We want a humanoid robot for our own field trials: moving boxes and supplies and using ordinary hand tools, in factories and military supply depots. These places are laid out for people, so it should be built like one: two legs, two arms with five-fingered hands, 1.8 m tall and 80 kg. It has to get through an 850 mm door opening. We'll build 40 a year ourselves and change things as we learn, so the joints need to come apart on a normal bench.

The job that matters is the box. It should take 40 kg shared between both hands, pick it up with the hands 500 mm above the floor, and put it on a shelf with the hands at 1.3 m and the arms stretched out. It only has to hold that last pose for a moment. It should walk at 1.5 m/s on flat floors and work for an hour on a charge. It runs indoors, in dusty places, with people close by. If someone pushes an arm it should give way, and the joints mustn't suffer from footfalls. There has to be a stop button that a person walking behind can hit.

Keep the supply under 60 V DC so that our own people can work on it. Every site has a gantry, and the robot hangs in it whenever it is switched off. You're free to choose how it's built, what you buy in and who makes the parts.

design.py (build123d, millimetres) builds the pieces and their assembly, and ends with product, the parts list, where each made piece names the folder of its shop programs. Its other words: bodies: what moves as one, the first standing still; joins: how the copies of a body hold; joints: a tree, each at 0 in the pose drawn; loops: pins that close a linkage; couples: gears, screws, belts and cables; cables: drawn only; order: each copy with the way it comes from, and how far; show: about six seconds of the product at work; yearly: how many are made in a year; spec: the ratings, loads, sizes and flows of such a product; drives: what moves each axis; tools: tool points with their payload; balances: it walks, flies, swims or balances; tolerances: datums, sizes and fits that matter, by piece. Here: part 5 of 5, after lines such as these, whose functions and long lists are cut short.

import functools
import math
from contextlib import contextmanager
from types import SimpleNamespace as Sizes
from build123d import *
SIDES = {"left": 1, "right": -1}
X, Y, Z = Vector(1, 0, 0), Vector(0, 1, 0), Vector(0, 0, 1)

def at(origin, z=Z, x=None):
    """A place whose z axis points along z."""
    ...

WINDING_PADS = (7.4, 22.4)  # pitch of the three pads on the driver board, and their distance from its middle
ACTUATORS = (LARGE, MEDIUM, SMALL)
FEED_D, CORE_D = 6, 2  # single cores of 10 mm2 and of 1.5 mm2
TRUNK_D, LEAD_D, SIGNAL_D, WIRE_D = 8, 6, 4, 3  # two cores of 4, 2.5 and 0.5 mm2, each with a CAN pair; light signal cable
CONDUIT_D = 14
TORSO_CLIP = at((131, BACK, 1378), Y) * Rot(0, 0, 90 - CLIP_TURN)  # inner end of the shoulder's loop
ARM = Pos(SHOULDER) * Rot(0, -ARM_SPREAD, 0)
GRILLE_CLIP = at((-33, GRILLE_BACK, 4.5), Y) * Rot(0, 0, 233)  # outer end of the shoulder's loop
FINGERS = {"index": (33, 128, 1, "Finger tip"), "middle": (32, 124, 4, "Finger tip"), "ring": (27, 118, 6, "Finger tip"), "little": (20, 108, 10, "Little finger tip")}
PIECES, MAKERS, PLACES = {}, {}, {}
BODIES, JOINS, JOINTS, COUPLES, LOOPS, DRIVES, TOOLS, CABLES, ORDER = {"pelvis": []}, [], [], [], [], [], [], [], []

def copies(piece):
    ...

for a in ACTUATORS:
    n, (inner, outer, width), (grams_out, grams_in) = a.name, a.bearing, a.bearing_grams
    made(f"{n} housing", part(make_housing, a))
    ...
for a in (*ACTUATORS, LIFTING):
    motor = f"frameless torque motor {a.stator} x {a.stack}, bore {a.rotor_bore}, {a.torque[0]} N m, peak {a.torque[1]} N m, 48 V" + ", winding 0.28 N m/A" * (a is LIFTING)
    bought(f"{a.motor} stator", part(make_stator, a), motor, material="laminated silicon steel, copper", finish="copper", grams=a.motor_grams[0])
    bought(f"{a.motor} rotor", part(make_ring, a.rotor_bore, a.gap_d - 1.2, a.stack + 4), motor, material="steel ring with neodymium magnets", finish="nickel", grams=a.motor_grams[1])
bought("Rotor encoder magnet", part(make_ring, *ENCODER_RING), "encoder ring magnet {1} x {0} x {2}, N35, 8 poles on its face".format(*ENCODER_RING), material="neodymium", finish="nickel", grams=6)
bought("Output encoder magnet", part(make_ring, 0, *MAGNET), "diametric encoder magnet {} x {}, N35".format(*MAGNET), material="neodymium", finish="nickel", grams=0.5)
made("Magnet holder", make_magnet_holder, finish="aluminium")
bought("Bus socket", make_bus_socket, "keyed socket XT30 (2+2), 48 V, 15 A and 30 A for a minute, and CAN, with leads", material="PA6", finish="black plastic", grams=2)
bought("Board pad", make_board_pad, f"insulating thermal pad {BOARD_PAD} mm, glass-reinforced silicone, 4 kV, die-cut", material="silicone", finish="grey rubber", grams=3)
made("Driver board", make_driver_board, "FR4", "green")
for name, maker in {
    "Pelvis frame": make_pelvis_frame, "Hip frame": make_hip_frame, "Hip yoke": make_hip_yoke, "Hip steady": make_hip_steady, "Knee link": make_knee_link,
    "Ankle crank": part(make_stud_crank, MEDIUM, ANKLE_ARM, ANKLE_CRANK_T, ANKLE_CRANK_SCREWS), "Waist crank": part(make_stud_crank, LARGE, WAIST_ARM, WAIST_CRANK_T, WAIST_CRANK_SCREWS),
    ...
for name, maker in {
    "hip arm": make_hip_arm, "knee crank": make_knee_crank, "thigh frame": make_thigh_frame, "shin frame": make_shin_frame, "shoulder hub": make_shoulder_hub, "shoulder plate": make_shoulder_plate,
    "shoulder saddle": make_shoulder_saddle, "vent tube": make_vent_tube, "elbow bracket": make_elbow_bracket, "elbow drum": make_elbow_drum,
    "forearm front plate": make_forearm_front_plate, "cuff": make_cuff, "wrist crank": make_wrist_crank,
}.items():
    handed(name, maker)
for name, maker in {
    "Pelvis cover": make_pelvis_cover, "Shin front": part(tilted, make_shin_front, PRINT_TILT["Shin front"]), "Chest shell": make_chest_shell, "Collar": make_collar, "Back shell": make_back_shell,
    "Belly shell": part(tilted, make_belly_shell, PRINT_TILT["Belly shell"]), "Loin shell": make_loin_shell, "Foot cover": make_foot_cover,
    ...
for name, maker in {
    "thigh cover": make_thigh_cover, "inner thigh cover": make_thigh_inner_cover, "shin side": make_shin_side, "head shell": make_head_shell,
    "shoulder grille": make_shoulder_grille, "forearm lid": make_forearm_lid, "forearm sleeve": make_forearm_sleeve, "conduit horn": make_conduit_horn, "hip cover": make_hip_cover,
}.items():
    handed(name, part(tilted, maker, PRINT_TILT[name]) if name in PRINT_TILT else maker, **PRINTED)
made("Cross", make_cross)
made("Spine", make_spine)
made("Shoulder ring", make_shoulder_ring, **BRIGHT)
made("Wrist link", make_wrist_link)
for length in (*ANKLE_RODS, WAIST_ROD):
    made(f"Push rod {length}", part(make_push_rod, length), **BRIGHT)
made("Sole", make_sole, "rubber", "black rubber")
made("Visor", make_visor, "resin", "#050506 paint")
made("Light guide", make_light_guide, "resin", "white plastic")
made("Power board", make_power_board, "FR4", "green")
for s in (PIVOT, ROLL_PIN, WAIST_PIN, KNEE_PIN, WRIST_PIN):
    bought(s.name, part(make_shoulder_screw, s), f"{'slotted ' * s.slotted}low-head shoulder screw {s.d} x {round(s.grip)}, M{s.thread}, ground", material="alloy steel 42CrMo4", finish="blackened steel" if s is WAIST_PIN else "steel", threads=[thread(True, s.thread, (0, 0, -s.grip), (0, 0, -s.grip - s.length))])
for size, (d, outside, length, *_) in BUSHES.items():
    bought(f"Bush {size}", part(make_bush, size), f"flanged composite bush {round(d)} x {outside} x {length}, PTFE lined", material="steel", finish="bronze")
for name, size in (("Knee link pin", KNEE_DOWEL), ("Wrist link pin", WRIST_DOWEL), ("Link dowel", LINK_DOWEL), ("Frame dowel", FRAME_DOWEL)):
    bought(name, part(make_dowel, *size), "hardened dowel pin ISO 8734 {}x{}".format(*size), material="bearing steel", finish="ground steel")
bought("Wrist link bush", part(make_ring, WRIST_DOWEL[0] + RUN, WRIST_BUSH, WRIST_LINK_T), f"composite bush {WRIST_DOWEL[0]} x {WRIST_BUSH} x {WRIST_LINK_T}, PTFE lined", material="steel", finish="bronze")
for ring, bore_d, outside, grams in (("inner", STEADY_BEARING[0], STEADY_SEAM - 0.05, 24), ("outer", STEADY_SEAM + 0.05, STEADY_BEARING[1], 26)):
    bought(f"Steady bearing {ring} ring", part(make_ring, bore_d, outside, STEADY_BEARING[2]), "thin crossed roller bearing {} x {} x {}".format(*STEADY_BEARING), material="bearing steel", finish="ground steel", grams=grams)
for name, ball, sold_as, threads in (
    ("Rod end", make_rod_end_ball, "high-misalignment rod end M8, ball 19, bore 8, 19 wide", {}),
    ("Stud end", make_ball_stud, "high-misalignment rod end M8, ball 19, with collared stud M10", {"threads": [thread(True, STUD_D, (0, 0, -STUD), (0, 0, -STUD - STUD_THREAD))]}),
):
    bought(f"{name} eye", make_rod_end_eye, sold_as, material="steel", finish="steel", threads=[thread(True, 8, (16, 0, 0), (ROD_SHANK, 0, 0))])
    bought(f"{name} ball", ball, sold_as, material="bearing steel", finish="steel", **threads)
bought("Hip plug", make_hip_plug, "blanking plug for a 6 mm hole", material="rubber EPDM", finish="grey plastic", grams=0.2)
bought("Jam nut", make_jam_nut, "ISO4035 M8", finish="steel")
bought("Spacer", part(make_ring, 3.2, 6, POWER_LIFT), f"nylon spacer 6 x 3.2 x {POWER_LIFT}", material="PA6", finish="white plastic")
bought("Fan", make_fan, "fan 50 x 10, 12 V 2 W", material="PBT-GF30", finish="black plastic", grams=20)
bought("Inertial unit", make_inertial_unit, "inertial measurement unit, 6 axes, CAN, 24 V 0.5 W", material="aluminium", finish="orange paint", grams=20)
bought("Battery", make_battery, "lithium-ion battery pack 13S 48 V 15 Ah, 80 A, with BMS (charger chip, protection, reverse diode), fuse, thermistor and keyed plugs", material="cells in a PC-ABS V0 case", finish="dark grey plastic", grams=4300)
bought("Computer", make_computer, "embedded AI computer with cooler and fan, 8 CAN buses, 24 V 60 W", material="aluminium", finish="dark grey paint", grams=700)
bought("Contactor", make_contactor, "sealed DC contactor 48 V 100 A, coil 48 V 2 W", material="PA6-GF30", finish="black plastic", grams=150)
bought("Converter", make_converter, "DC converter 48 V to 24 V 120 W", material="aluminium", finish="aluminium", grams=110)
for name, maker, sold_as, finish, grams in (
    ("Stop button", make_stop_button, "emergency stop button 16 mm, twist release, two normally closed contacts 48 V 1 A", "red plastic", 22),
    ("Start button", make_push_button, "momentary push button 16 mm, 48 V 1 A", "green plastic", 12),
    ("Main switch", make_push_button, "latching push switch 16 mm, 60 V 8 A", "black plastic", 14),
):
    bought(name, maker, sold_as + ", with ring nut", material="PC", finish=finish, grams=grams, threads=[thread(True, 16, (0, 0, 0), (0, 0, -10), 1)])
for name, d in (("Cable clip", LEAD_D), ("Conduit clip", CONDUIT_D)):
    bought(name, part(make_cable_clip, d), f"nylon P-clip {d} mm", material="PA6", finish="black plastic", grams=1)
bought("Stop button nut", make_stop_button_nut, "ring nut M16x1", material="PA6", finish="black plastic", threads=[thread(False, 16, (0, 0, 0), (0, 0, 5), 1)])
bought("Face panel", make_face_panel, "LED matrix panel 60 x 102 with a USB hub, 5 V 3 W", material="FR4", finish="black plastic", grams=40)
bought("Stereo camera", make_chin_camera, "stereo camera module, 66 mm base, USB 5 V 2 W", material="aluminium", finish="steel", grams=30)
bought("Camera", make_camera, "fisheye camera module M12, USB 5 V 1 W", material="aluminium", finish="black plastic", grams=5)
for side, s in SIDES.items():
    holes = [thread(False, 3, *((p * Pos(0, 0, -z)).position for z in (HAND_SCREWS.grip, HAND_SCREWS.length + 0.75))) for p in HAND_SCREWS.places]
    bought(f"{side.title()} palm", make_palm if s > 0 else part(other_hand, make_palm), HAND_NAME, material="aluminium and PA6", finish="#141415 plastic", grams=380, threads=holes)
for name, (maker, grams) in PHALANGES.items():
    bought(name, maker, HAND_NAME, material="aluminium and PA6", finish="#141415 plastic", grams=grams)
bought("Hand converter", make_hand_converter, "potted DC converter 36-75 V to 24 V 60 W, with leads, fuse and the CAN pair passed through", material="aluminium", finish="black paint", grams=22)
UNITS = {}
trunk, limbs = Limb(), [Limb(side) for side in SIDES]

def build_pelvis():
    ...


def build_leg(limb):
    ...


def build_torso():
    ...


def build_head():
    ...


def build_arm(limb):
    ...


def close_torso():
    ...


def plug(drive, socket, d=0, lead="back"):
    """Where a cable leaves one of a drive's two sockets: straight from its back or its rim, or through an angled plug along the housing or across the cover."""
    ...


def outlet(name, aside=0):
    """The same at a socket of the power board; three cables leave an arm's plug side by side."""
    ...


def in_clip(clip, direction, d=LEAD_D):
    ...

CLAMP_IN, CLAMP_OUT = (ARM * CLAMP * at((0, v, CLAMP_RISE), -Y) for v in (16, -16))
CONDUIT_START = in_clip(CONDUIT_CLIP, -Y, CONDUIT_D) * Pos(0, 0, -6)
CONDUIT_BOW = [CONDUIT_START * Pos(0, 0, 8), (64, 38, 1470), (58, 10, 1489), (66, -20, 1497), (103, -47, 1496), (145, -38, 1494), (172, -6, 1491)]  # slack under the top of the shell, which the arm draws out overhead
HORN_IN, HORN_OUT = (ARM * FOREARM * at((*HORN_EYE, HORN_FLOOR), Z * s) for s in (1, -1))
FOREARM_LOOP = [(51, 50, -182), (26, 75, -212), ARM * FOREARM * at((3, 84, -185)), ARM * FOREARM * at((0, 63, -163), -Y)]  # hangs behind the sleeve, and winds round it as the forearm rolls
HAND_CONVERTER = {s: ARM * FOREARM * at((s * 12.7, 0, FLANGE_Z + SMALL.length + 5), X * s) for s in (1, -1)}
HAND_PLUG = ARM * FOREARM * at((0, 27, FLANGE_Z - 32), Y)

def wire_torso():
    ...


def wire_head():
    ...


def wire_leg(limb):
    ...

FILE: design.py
def wire_arm(limb):
    """The conduit sleeves the leads from the torso to the horn; the elbow's lead leaves it below the clamp."""
    shoulder_loop = [
        CONDUIT_START, *CONDUIT_BOW, "shoulder", (187, 31, 1484), (209, 67, 1488), (239, 125, 1468), (241, 141, 1450), "upper arm", (34, 137, -93), (53, 112, -149), "lower arm",
        (69, 68, -230), CLAMP_IN, CLAMP_OUT,
    ]
    elbow_loop = [(80, 50, -352), (101, 20, -386), "elbow", (66, -22, 8), (66, -31, -30)]
    limb.cable(CONDUIT_D, "torso", *shoulder_loop, *elbow_loop, HORN_IN)
    limb.cable(LEAD_D, "torso", outlet("Left arm", 6), (41, 14, 1342), (56, 29, 1378), (68, 47, 1396), *shoulder_loop, (68, 62, -370), (79, 54, -420), plug("elbow", 1, lead="rim"))
    limb.cable(
        SIGNAL_D, "lower arm", CLAMP_OUT, *elbow_loop, HORN_OUT, (65, -20, -104), (61, 22, -126), "forearm", *FOREARM_LOOP, (-6, 36, -160), plug("forearm roll", 1),
    )
    limb.cable(LEAD_D, "torso", outlet("Left arm", -6), (57, 10, 1312), plug("shoulder pitch", 1, LEAD_D, "across"))
    limb.cable(
        LEAD_D, "torso", outlet("Left arm"), (49, 17, 1320), (67, 13, 1319), (103, 35, 1291), (126, 69, 1301), (129, 76, 1332), in_clip(TORSO_CLIP, -Y), (210, 92, 1381),
        "upper arm", (-38, 134, -48), (-71, 128, -21), in_clip(ARM * GRILLE_CLIP, Y), (-18, 66, 29), plug("shoulder roll", 1),
    )
    limb.cable(LEAD_D, "upper arm", plug("shoulder roll", -1, LEAD_D, "across"), (15, 60, -14), (43, 79, -63), plug("arm yaw", 1, lead="rim"))
    limb.cable(SIGNAL_D, "forearm", plug("forearm roll", -1), (9, 27, -164), (14, 24, -172), plug("wrist crank", 1, SIGNAL_D, "across"))
    limb.cable(SIGNAL_D, "forearm", plug("wrist crank", -1, SIGNAL_D, "across"), (-20, 23, -200), "cuff", plug("wrist yaw", -1))
    limb.cable(SIGNAL_D, "cuff", plug("wrist yaw", 1), (22, 30, -221), (38, 20, -220), (40, 5, -235), HAND_CONVERTER[1])
    limb.cable(SIGNAL_D, "cuff", HAND_CONVERTER[-1], (-39, 44, -255), "hand", (0, 51, -359), HAND_PLUG)


def wire_motors():
    """Three cores in each drive, from the winding to the pads of its driver."""
    pitch, radius = WINDING_PADS
    for unit in UNITS.values():
        a = unit.size
        for k in (-1, 0, 1):
            pad = Vector(k * pitch, radius, 0)
            start, end = pad.normalized() * (a.gap_d + a.stator - 2.6) / 4 + Z * a.end, pad + Z * (a.chips + CORE_D / 2)
            trunk.cable(CORE_D, unit.case, unit.place * at(start, end - start), unit.place * at(end, start - end))


build_pelvis()
for limb in limbs:
    build_leg(limb)
build_torso()
build_head()
for limb in limbs:
    build_arm(limb)
close_torso()
wire_torso()
wire_head()
for limb in limbs:
    wire_leg(limb)
    wire_arm(limb)
wire_motors()


# ---------------------------------------------------------------- at work


def both(**angles):
    return {f"{side} {name.replace('_', ' ')}": angle for side in SIDES for name, angle in angles.items()}


def crouch(depth):
    """Both legs bent, with the soles level."""
    return both(hip_pitch=2 * depth, knee=3 * depth, ankle_pitch=depth)


def grip(angle):
    return both(thumb_swing=2 * angle, thumb=angle / 2, **{finger: angle for finger in FINGERS})


SHOW = [
    {"move": {**crouch(28), **both(hip_roll=6, ankle_roll=6, shoulder_pitch=40, shoulder_roll=12, arm_yaw=-10, elbow=20), "waist pitch": 25, "neck pitch": 20}, "seconds": 1.3},
    {"move": {**both(shoulder_pitch=45, shoulder_roll=4, forearm_roll=-5, wrist_pitch=15), **grip(20)}, "seconds": 0.5},
    {"move": {**crouch(0), **both(hip_roll=0, ankle_roll=0, shoulder_pitch=15, shoulder_roll=8, arm_yaw=15, elbow=60, forearm_roll=5), "waist pitch": -5, "neck pitch": 0}, "seconds": 1.2},
    {"move": {"left hip pitch": 45, "left knee": 70, "left ankle pitch": 20, "left hip yaw": 20, "waist roll": -4, "neck yaw": 45}, "seconds": 0.7},
    {"move": {"left hip pitch": 0, "left knee": 0, "left ankle pitch": 0, "right hip yaw": 10, "waist roll": 0, "waist pitch": 0, "waist yaw": 50, "neck yaw": 10}, "seconds": 0.8},
    {"move": {**both(shoulder_pitch=65, shoulder_roll=15, arm_yaw=-15, elbow=28, forearm_roll=-5), "neck pitch": -10}, "seconds": 0.9},
    {"move": {**both(shoulder_pitch=55, shoulder_roll=28, elbow=35, forearm_roll=35, wrist_pitch=0, wrist_yaw=30), **grip(0)}, "seconds": 0.7},
]

if __name__ == "__main__":
    assembly = Compound(children=[
        *copies("Large housing"),  # Large housing
        *copies("Large pin ring"),  # Large pin ring
        *copies("Large cycloid disc"),  # Large cycloid disc
        *copies("Large output roller"),  # Large output roller
        *copies("Large crankshaft"),  # Large crankshaft
        *copies("Large output flange"),  # Large output flange
        *copies("Large ring nut"),  # Large ring nut
        *copies("Large carrier"),  # Large carrier
        *copies("Large rotor hub"),  # Large rotor hub
        *copies("Large cover"),  # Large cover
        *copies("Large output bearing outer ring"),  # Large output bearing outer ring
        *copies("Large output bearing inner ring"),  # Large output bearing inner ring
        *copies("Large output seal"),  # Large output seal
        *copies("Large eccentric rollers"),  # Large eccentric rollers
        *copies("Large ring rollers"),  # Large ring rollers
        *copies("Dowel 3x8"),  # Dowel 3x8
        *copies("Large output pin"),  # Large output pin
        *copies("Large encoder rod"),  # Large encoder rod
        *copies("Bearing 6902 inner ring"),  # Bearing 6902 inner ring
        *copies("Bearing 6902 outer ring"),  # Bearing 6902 outer ring
        *copies("Encoder ring housing 11"),  # Encoder ring housing 11
        *copies("Medium housing"),  # Medium housing
        *copies("Medium pin ring"),  # Medium pin ring
        *copies("Medium cycloid disc"),  # Medium cycloid disc
        *copies("Medium output roller"),  # Medium output roller
        *copies("Medium crankshaft"),  # Medium crankshaft
        *copies("Medium output flange"),  # Medium output flange
        *copies("Medium ring nut"),  # Medium ring nut
        *copies("Medium carrier"),  # Medium carrier
        *copies("Medium rotor hub"),  # Medium rotor hub
        *copies("Medium cover"),  # Medium cover
        *copies("Medium output bearing outer ring"),  # Medium output bearing outer ring
        *copies("Medium output bearing inner ring"),  # Medium output bearing inner ring
        *copies("Medium output seal"),  # Medium output seal
        *copies("Medium eccentric rollers"),  # Medium eccentric rollers
        *copies("Medium ring rollers"),  # Medium ring rollers
        *copies("Medium output pin"),  # Medium output pin
        *copies("Medium encoder rod"),  # Medium encoder rod
        *copies("Bearing 6900 inner ring"),  # Bearing 6900 inner ring
        *copies("Bearing 6900 outer ring"),  # Bearing 6900 outer ring
        *copies("Encoder ring housing 8"),  # Encoder ring housing 8
        *copies("Small housing"),  # Small housing
        *copies("Small pin ring"),  # Small pin ring
        *copies("Small cycloid disc"),  # Small cycloid disc
        *copies("Small output roller"),  # Small output roller
        *copies("Small crankshaft"),  # Small crankshaft
        *copies("Small output flange"),  # Small output flange
        *copies("Small ring nut"),  # Small ring nut
        *copies("Small carrier"),  # Small carrier
        *copies("Small rotor hub"),  # Small rotor hub
        *copies("Small cover"),  # Small cover
        *copies("Small output bearing outer ring"),  # Small output bearing outer ring
        *copies("Small output bearing inner ring"),  # Small output bearing inner ring
        *copies("Small output seal"),  # Small output seal
        *copies("Small eccentric rollers"),  # Small eccentric rollers
        *copies("Small ring rollers"),  # Small ring rollers
        *copies("Dowel 2.5x8"),  # Dowel 2.5x8
        *copies("Small output pin"),  # Small output pin
        *copies("Small encoder rod"),  # Small encoder rod
        *copies("Bearing 687 inner ring"),  # Bearing 687 inner ring
        *copies("Bearing 687 outer ring"),  # Bearing 687 outer ring
        *copies("Encoder ring housing 7"),  # Encoder ring housing 7
        *copies("Large stator"),  # Large stator
        *copies("Large rotor"),  # Large rotor
        *copies("Medium stator"),  # Medium stator
        *copies("Medium rotor"),  # Medium rotor
        *copies("Small stator"),  # Small stator
        *copies("Small rotor"),  # Small rotor
        *copies("Large lifting stator"),  # Large lifting stator
        *copies("Large lifting rotor"),  # Large lifting rotor
        *copies("Rotor encoder magnet"),  # Rotor encoder magnet
        *copies("Output encoder magnet"),  # Output encoder magnet
        *copies("Magnet holder"),  # Magnet holder
        *copies("Bus socket"),  # Bus socket
        *copies("Board pad"),  # Board pad
        *copies("Driver board"),  # Driver board
        *copies("Pelvis frame"),  # Pelvis frame
        *copies("Hip frame"),  # Hip frame
        *copies("Hip yoke"),  # Hip yoke
        *copies("Hip steady"),  # Hip steady
        *copies("Knee link"),  # Knee link
        *copies("Ankle crank"),  # Ankle crank
        *copies("Waist crank"),  # Waist crank
        *copies("Foot"),  # Foot
        *copies("Sole plate"),  # Sole plate
        *copies("Waist block"),  # Waist block
        *copies("Waist mount"),  # Waist mount
        *copies("Shoulder mount"),  # Shoulder mount
        *copies("Neck mount"),  # Neck mount
        *copies("Front plate"),  # Front plate
        *copies("Back plate"),  # Back plate
        *copies("Neck column"),  # Neck column
        *copies("Arm tube"),  # Arm tube
        *copies("Yaw tube"),  # Yaw tube
        *copies("Elbow cap"),  # Elbow cap
        *copies("Forearm socket"),  # Forearm socket
        *copies("Forearm back plate"),  # Forearm back plate
        *copies("Hand flange"),  # Hand flange
        *copies("Service panel"),  # Service panel
        *copies("Badge plate"),  # Badge plate
        *copies("Left hip arm"),  # Left hip arm
        *copies("Right hip arm"),  # Right hip arm
        *copies("Left knee crank"),  # Left knee crank
        *copies("Right knee crank"),  # Right knee crank
        *copies("Left thigh frame"),  # Left thigh frame
        *copies("Right thigh frame"),  # Right thigh frame
        *copies("Left shin frame"),  # Left shin frame
        *copies("Right shin frame"),  # Right shin frame
        *copies("Left shoulder hub"),  # Left shoulder hub
        *copies("Right shoulder hub"),  # Right shoulder hub
        *copies("Left shoulder plate"),  # Left shoulder plate
        *copies("Right shoulder plate"),  # Right shoulder plate
        *copies("Left shoulder saddle"),  # Left shoulder saddle
        *copies("Right shoulder saddle"),  # Right shoulder saddle
        *copies("Left vent tube"),  # Left vent tube
        *copies("Right vent tube"),  # Right vent tube
        *copies("Left elbow bracket"),  # Left elbow bracket
        *copies("Right elbow bracket"),  # Right elbow bracket
        *copies("Left elbow drum"),  # Left elbow drum
        *copies("Right elbow drum"),  # Right elbow drum
        *copies("Left forearm front plate"),  # Left forearm front plate
        *copies("Right forearm front plate"),  # Right forearm front plate
        *copies("Left cuff"),  # Left cuff
        *copies("Right cuff"),  # Right cuff
        *copies("Left wrist crank"),  # Left wrist crank
        *copies("Right wrist crank"),  # Right wrist crank
        *copies("Pelvis cover"),  # Pelvis cover
        *copies("Shin front"),  # Shin front
        *copies("Chest shell"),  # Chest shell
        *copies("Collar"),  # Collar
        *copies("Back shell"),  # Back shell
        *copies("Belly shell"),  # Belly shell
        *copies("Loin shell"),  # Loin shell
        *copies("Foot cover"),  # Foot cover
        *copies("Flank cover"),  # Flank cover
        *copies("Left neck cover"),  # Left neck cover
        *copies("Right neck cover"),  # Right neck cover
        *copies("Head frame"),  # Head frame
        *copies("Conduit clamp"),  # Conduit clamp
        *copies("Wrist cap"),  # Wrist cap
        *copies("Loom clamp"),  # Loom clamp
        *copies("Left thigh cover"),  # Left thigh cover
        *copies("Right thigh cover"),  # Right thigh cover
        *copies("Left inner thigh cover"),  # Left inner thigh cover
        *copies("Right inner thigh cover"),  # Right inner thigh cover
        *copies("Left shin side"),  # Left shin side
        *copies("Right shin side"),  # Right shin side
        *copies("Left head shell"),  # Left head shell
        *copies("Right head shell"),  # Right head shell
        *copies("Left shoulder grille"),  # Left shoulder grille
        *copies("Right shoulder grille"),  # Right shoulder grille
        *copies("Left forearm lid"),  # Left forearm lid
        *copies("Right forearm lid"),  # Right forearm lid
        *copies("Left forearm sleeve"),  # Left forearm sleeve
        *copies("Right forearm sleeve"),  # Right forearm sleeve
        *copies("Left conduit horn"),  # Left conduit horn
        *copies("Right conduit horn"),  # Right conduit horn
        *copies("Left hip cover"),  # Left hip cover
        *copies("Right hip cover"),  # Right hip cover
        *copies("Cross"),  # Cross
        *copies("Spine"),  # Spine
        *copies("Shoulder ring"),  # Shoulder ring
        *copies("Wrist link"),  # Wrist link
        *copies("Push rod 258"),  # Push rod 258
        *copies("Push rod 174"),  # Push rod 174
        *copies("Push rod 83"),  # Push rod 83
        *copies("Sole"),  # Sole
        *copies("Visor"),  # Visor
        *copies("Light guide"),  # Light guide
        *copies("Power board"),  # Power board
        *copies("Shoulder screw 12x10"),  # Shoulder screw 12x10
        *copies("Shoulder screw 12x67"),  # Shoulder screw 12x67
        *copies("Waist roll pin"),  # Waist roll pin
        *copies("Shoulder screw 20x85"),  # Shoulder screw 20x85
        *copies("Shoulder screw 8x7"),  # Shoulder screw 8x7
        *copies("Bush 12"),  # Bush 12
        *copies("Bush 12 short"),  # Bush 12 short
        *copies("Bush 20"),  # Bush 20
        *copies("Bush 8"),  # Bush 8
        *copies("Knee link pin"),  # Knee link pin
        *copies("Wrist link pin"),  # Wrist link pin
        *copies("Link dowel"),  # Link dowel
        *copies("Frame dowel"),  # Frame dowel
        *copies("Wrist link bush"),  # Wrist link bush
        *copies("Steady bearing inner ring"),  # Steady bearing inner ring
        *copies("Steady bearing outer ring"),  # Steady bearing outer ring
        *copies("Rod end eye"),  # Rod end eye
        *copies("Rod end ball"),  # Rod end ball
        *copies("Stud end eye"),  # Stud end eye
        *copies("Stud end ball"),  # Stud end ball
        *copies("Hip plug"),  # Hip plug
        *copies("Jam nut"),  # Jam nut
        *copies("Spacer"),  # Spacer
        *copies("Fan"),  # Fan
        *copies("Inertial unit"),  # Inertial unit
        *copies("Battery"),  # Battery
        *copies("Computer"),  # Computer
        *copies("Contactor"),  # Contactor
        *copies("Converter"),  # Converter
        *copies("Stop button"),  # Stop button
        *copies("Start button"),  # Start button
        *copies("Main switch"),  # Main switch
        *copies("Cable clip"),  # Cable clip
        *copies("Conduit clip"),  # Conduit clip
        *copies("Stop button nut"),  # Stop button nut
        *copies("Face panel"),  # Face panel
        *copies("Stereo camera"),  # Stereo camera
        *copies("Camera"),  # Camera
        *copies("Left palm"),  # Left palm
        *copies("Right palm"),  # Right palm
        *copies("Finger base"),  # Finger base
        *copies("Finger link"),  # Finger link
        *copies("Thumb base"),  # Thumb base
        *copies("Finger tip"),  # Finger tip
        *copies("Little finger tip"),  # Little finger tip
        *copies("Thumb tip"),  # Thumb tip
        *copies("Hand converter"),  # Hand converter
        *copies("Button screw M2.5x5"),  # Button screw M2.5x5
        *copies("Button screw M2.5x14"),  # Button screw M2.5x14
        *copies("Cap screw M4x10"),  # Cap screw M4x10
        *copies("Cap screw M5x20"),  # Cap screw M5x20
        *copies("Cap screw M5x12"),  # Cap screw M5x12
        *copies("Cap screw M5x16"),  # Cap screw M5x16
        *copies("Cap screw M5x10"),  # Cap screw M5x10
        *copies("Cap screw M3x16"),  # Cap screw M3x16
        *copies("Cap screw M6x20"),  # Cap screw M6x20
        *copies("Cap screw M3x10"),  # Cap screw M3x10
        *copies("Tapping screw 2.9x6.5"),  # Tapping screw 2.9x6.5
        *copies("Countersunk screw M3x10"),  # Countersunk screw M3x10
        *copies("Countersunk screw M5x14"),  # Countersunk screw M5x14
        *copies("Bright button screw M8x35"),  # Bright button screw M8x35
        *copies("Tapping screw 2.9x13"),  # Tapping screw 2.9x13
        *copies("Tapping screw 2.2x6.5"),  # Tapping screw 2.2x6.5
        *copies("Button screw M5x10"),  # Button screw M5x10
        *copies("Tapping screw 2.9x9.5"),  # Tapping screw 2.9x9.5
        *copies("Cap screw M5x14"),  # Cap screw M5x14
        *copies("Button screw M3x12"),  # Button screw M3x12
        *copies("Button screw M3x6"),  # Button screw M3x6
        *copies("Cap screw M4x8"),  # Cap screw M4x8
        *copies("Cap screw M3x8"),  # Cap screw M3x8
        *copies("Countersunk screw M5x16"),  # Countersunk screw M5x16
        *copies("Countersunk screw M4x14"),  # Countersunk screw M4x14
        *copies("Countersunk screw M5x12"),  # Countersunk screw M5x12

        *copies("Countersunk screw M5x10"),  # Countersunk screw M5x10
        *copies("Countersunk screw M4x12"),  # Countersunk screw M4x12
        *copies("Button screw M3x10"),  # Button screw M3x10
        *copies("Bright button screw M3x25"),  # Bright button screw M3x25
        *copies("Bright tapping screw 2.2x4.5"),  # Bright tapping screw 2.2x4.5
        *copies("Bright tapping screw 2.2x6.5"),  # Bright tapping screw 2.2x6.5
        *copies("Bright button screw M5x25"),  # Bright button screw M5x25
        *copies("Bright button screw M2.5x8"),  # Bright button screw M2.5x8
        *copies("Bright countersunk screw M3x6"),  # Bright countersunk screw M3x6
        *copies("Bright tapping screw 2.9x25"),  # Bright tapping screw 2.9x25
        *copies("Countersunk screw M4x10"),  # Countersunk screw M4x10
        *copies("Bright cap screw M5x12"),  # Bright cap screw M5x12
    ])

product = {
    "name": "Phantom MK-1",
    "yearly": 40,
    "pieces": PIECES,
    "bodies": BODIES,
    "joins": JOINS,
    "joints": JOINTS,
    "loops": LOOPS,
    "couples": COUPLES,
    "drives": DRIVES,
    "tools": TOOLS,
    "balances": True,
    "tolerances": {"together": [[f"{a.name} output flange", f"{a.name} carrier"] for a in ACTUATORS] + [["Shoulder mount", "Front plate"], ["Shoulder mount", "Back plate"]]},  # the pins' holes are finish-reamed through each pair
    # Rails
    #   Battery, 48 V 80 A: the pack, through its fuse and BMS, on two cores of 10 mm2 to the power board's studs.
    #   Drives, 48 V 80 A: from there through the contactor (100 A) to eight fused branches, each with a CAN bus of its own.
    #   Logic, 48 V 7.5 A: from the battery through the main switch to the converter and the start circuit.
    #   24 V 5 A: the converter, to the computer (2.5 A) and the inertial unit (0.5 A fuse).
    #   24 V 2.5 A in each wrist: the hand converter, to the hand (2 A).
    #   12 V 0.2 A in each thigh: the knee's driver, to the fan.
    #   5 V 1.6 A: the computer's USB port, to the face panel and through its hub to the four cameras.
    # Branches, with the current of each drive at its top speed and rated / peak torque
    #   Left and right hip, 30 A, 4 mm2: hip yaw (6 / 12 A); by forks of 2.5 mm2 hip roll (10 / 19 A) and hip pitch (13 / 23 A).
    #   Left and right knee, 30 A, 4 mm2: knee (13 / 23 A); by a fork of 2.5 mm2 the outer and then the inner ankle drive (6 / 12 A each).
    #   Left and right arm, 30 A, three cables of 2.5 mm2: shoulder pitch (8 / 23 A); shoulder roll (8 / 23 A) and then arm yaw (6 / 12 A);
    #     through the conduit the elbow (6 / 12 A), and by a fork of 0.5 mm2 forearm roll (2 / 3 A), wrist pitch, wrist yaw (1 / 2 A each) and hand converter.
    #   Waist, 20 A, 2.5 mm2: right crank, left crank (4 / 13 A each) and waist yaw (6 / 12 A), one after the other.
    #   Neck, 7.5 A, 0.5 mm2: neck yaw and then neck pitch (2 / 3 A each). The inertial unit ends this bus.
    # Each motor has its own driver board (48 V 24 A) on three cores of 1.5 mm2, and both of its encoders sit on that board.
    # The fingers' six motors and their drivers are inside the bought hand. No drive has a brake: without supply its driver shorts the windings.
    # The stop button, the start button and the contactor's coil each have a cable to the power board; the stop button opens the
    # contactor and tells the computer, whose eight buses reach the board in two cables.
    "cables": CABLES,
    "order": ORDER,
    "show": SHOW,
    "spec": {"size": [740, None, 1800], "grams": 80000, "volts": 48},
}
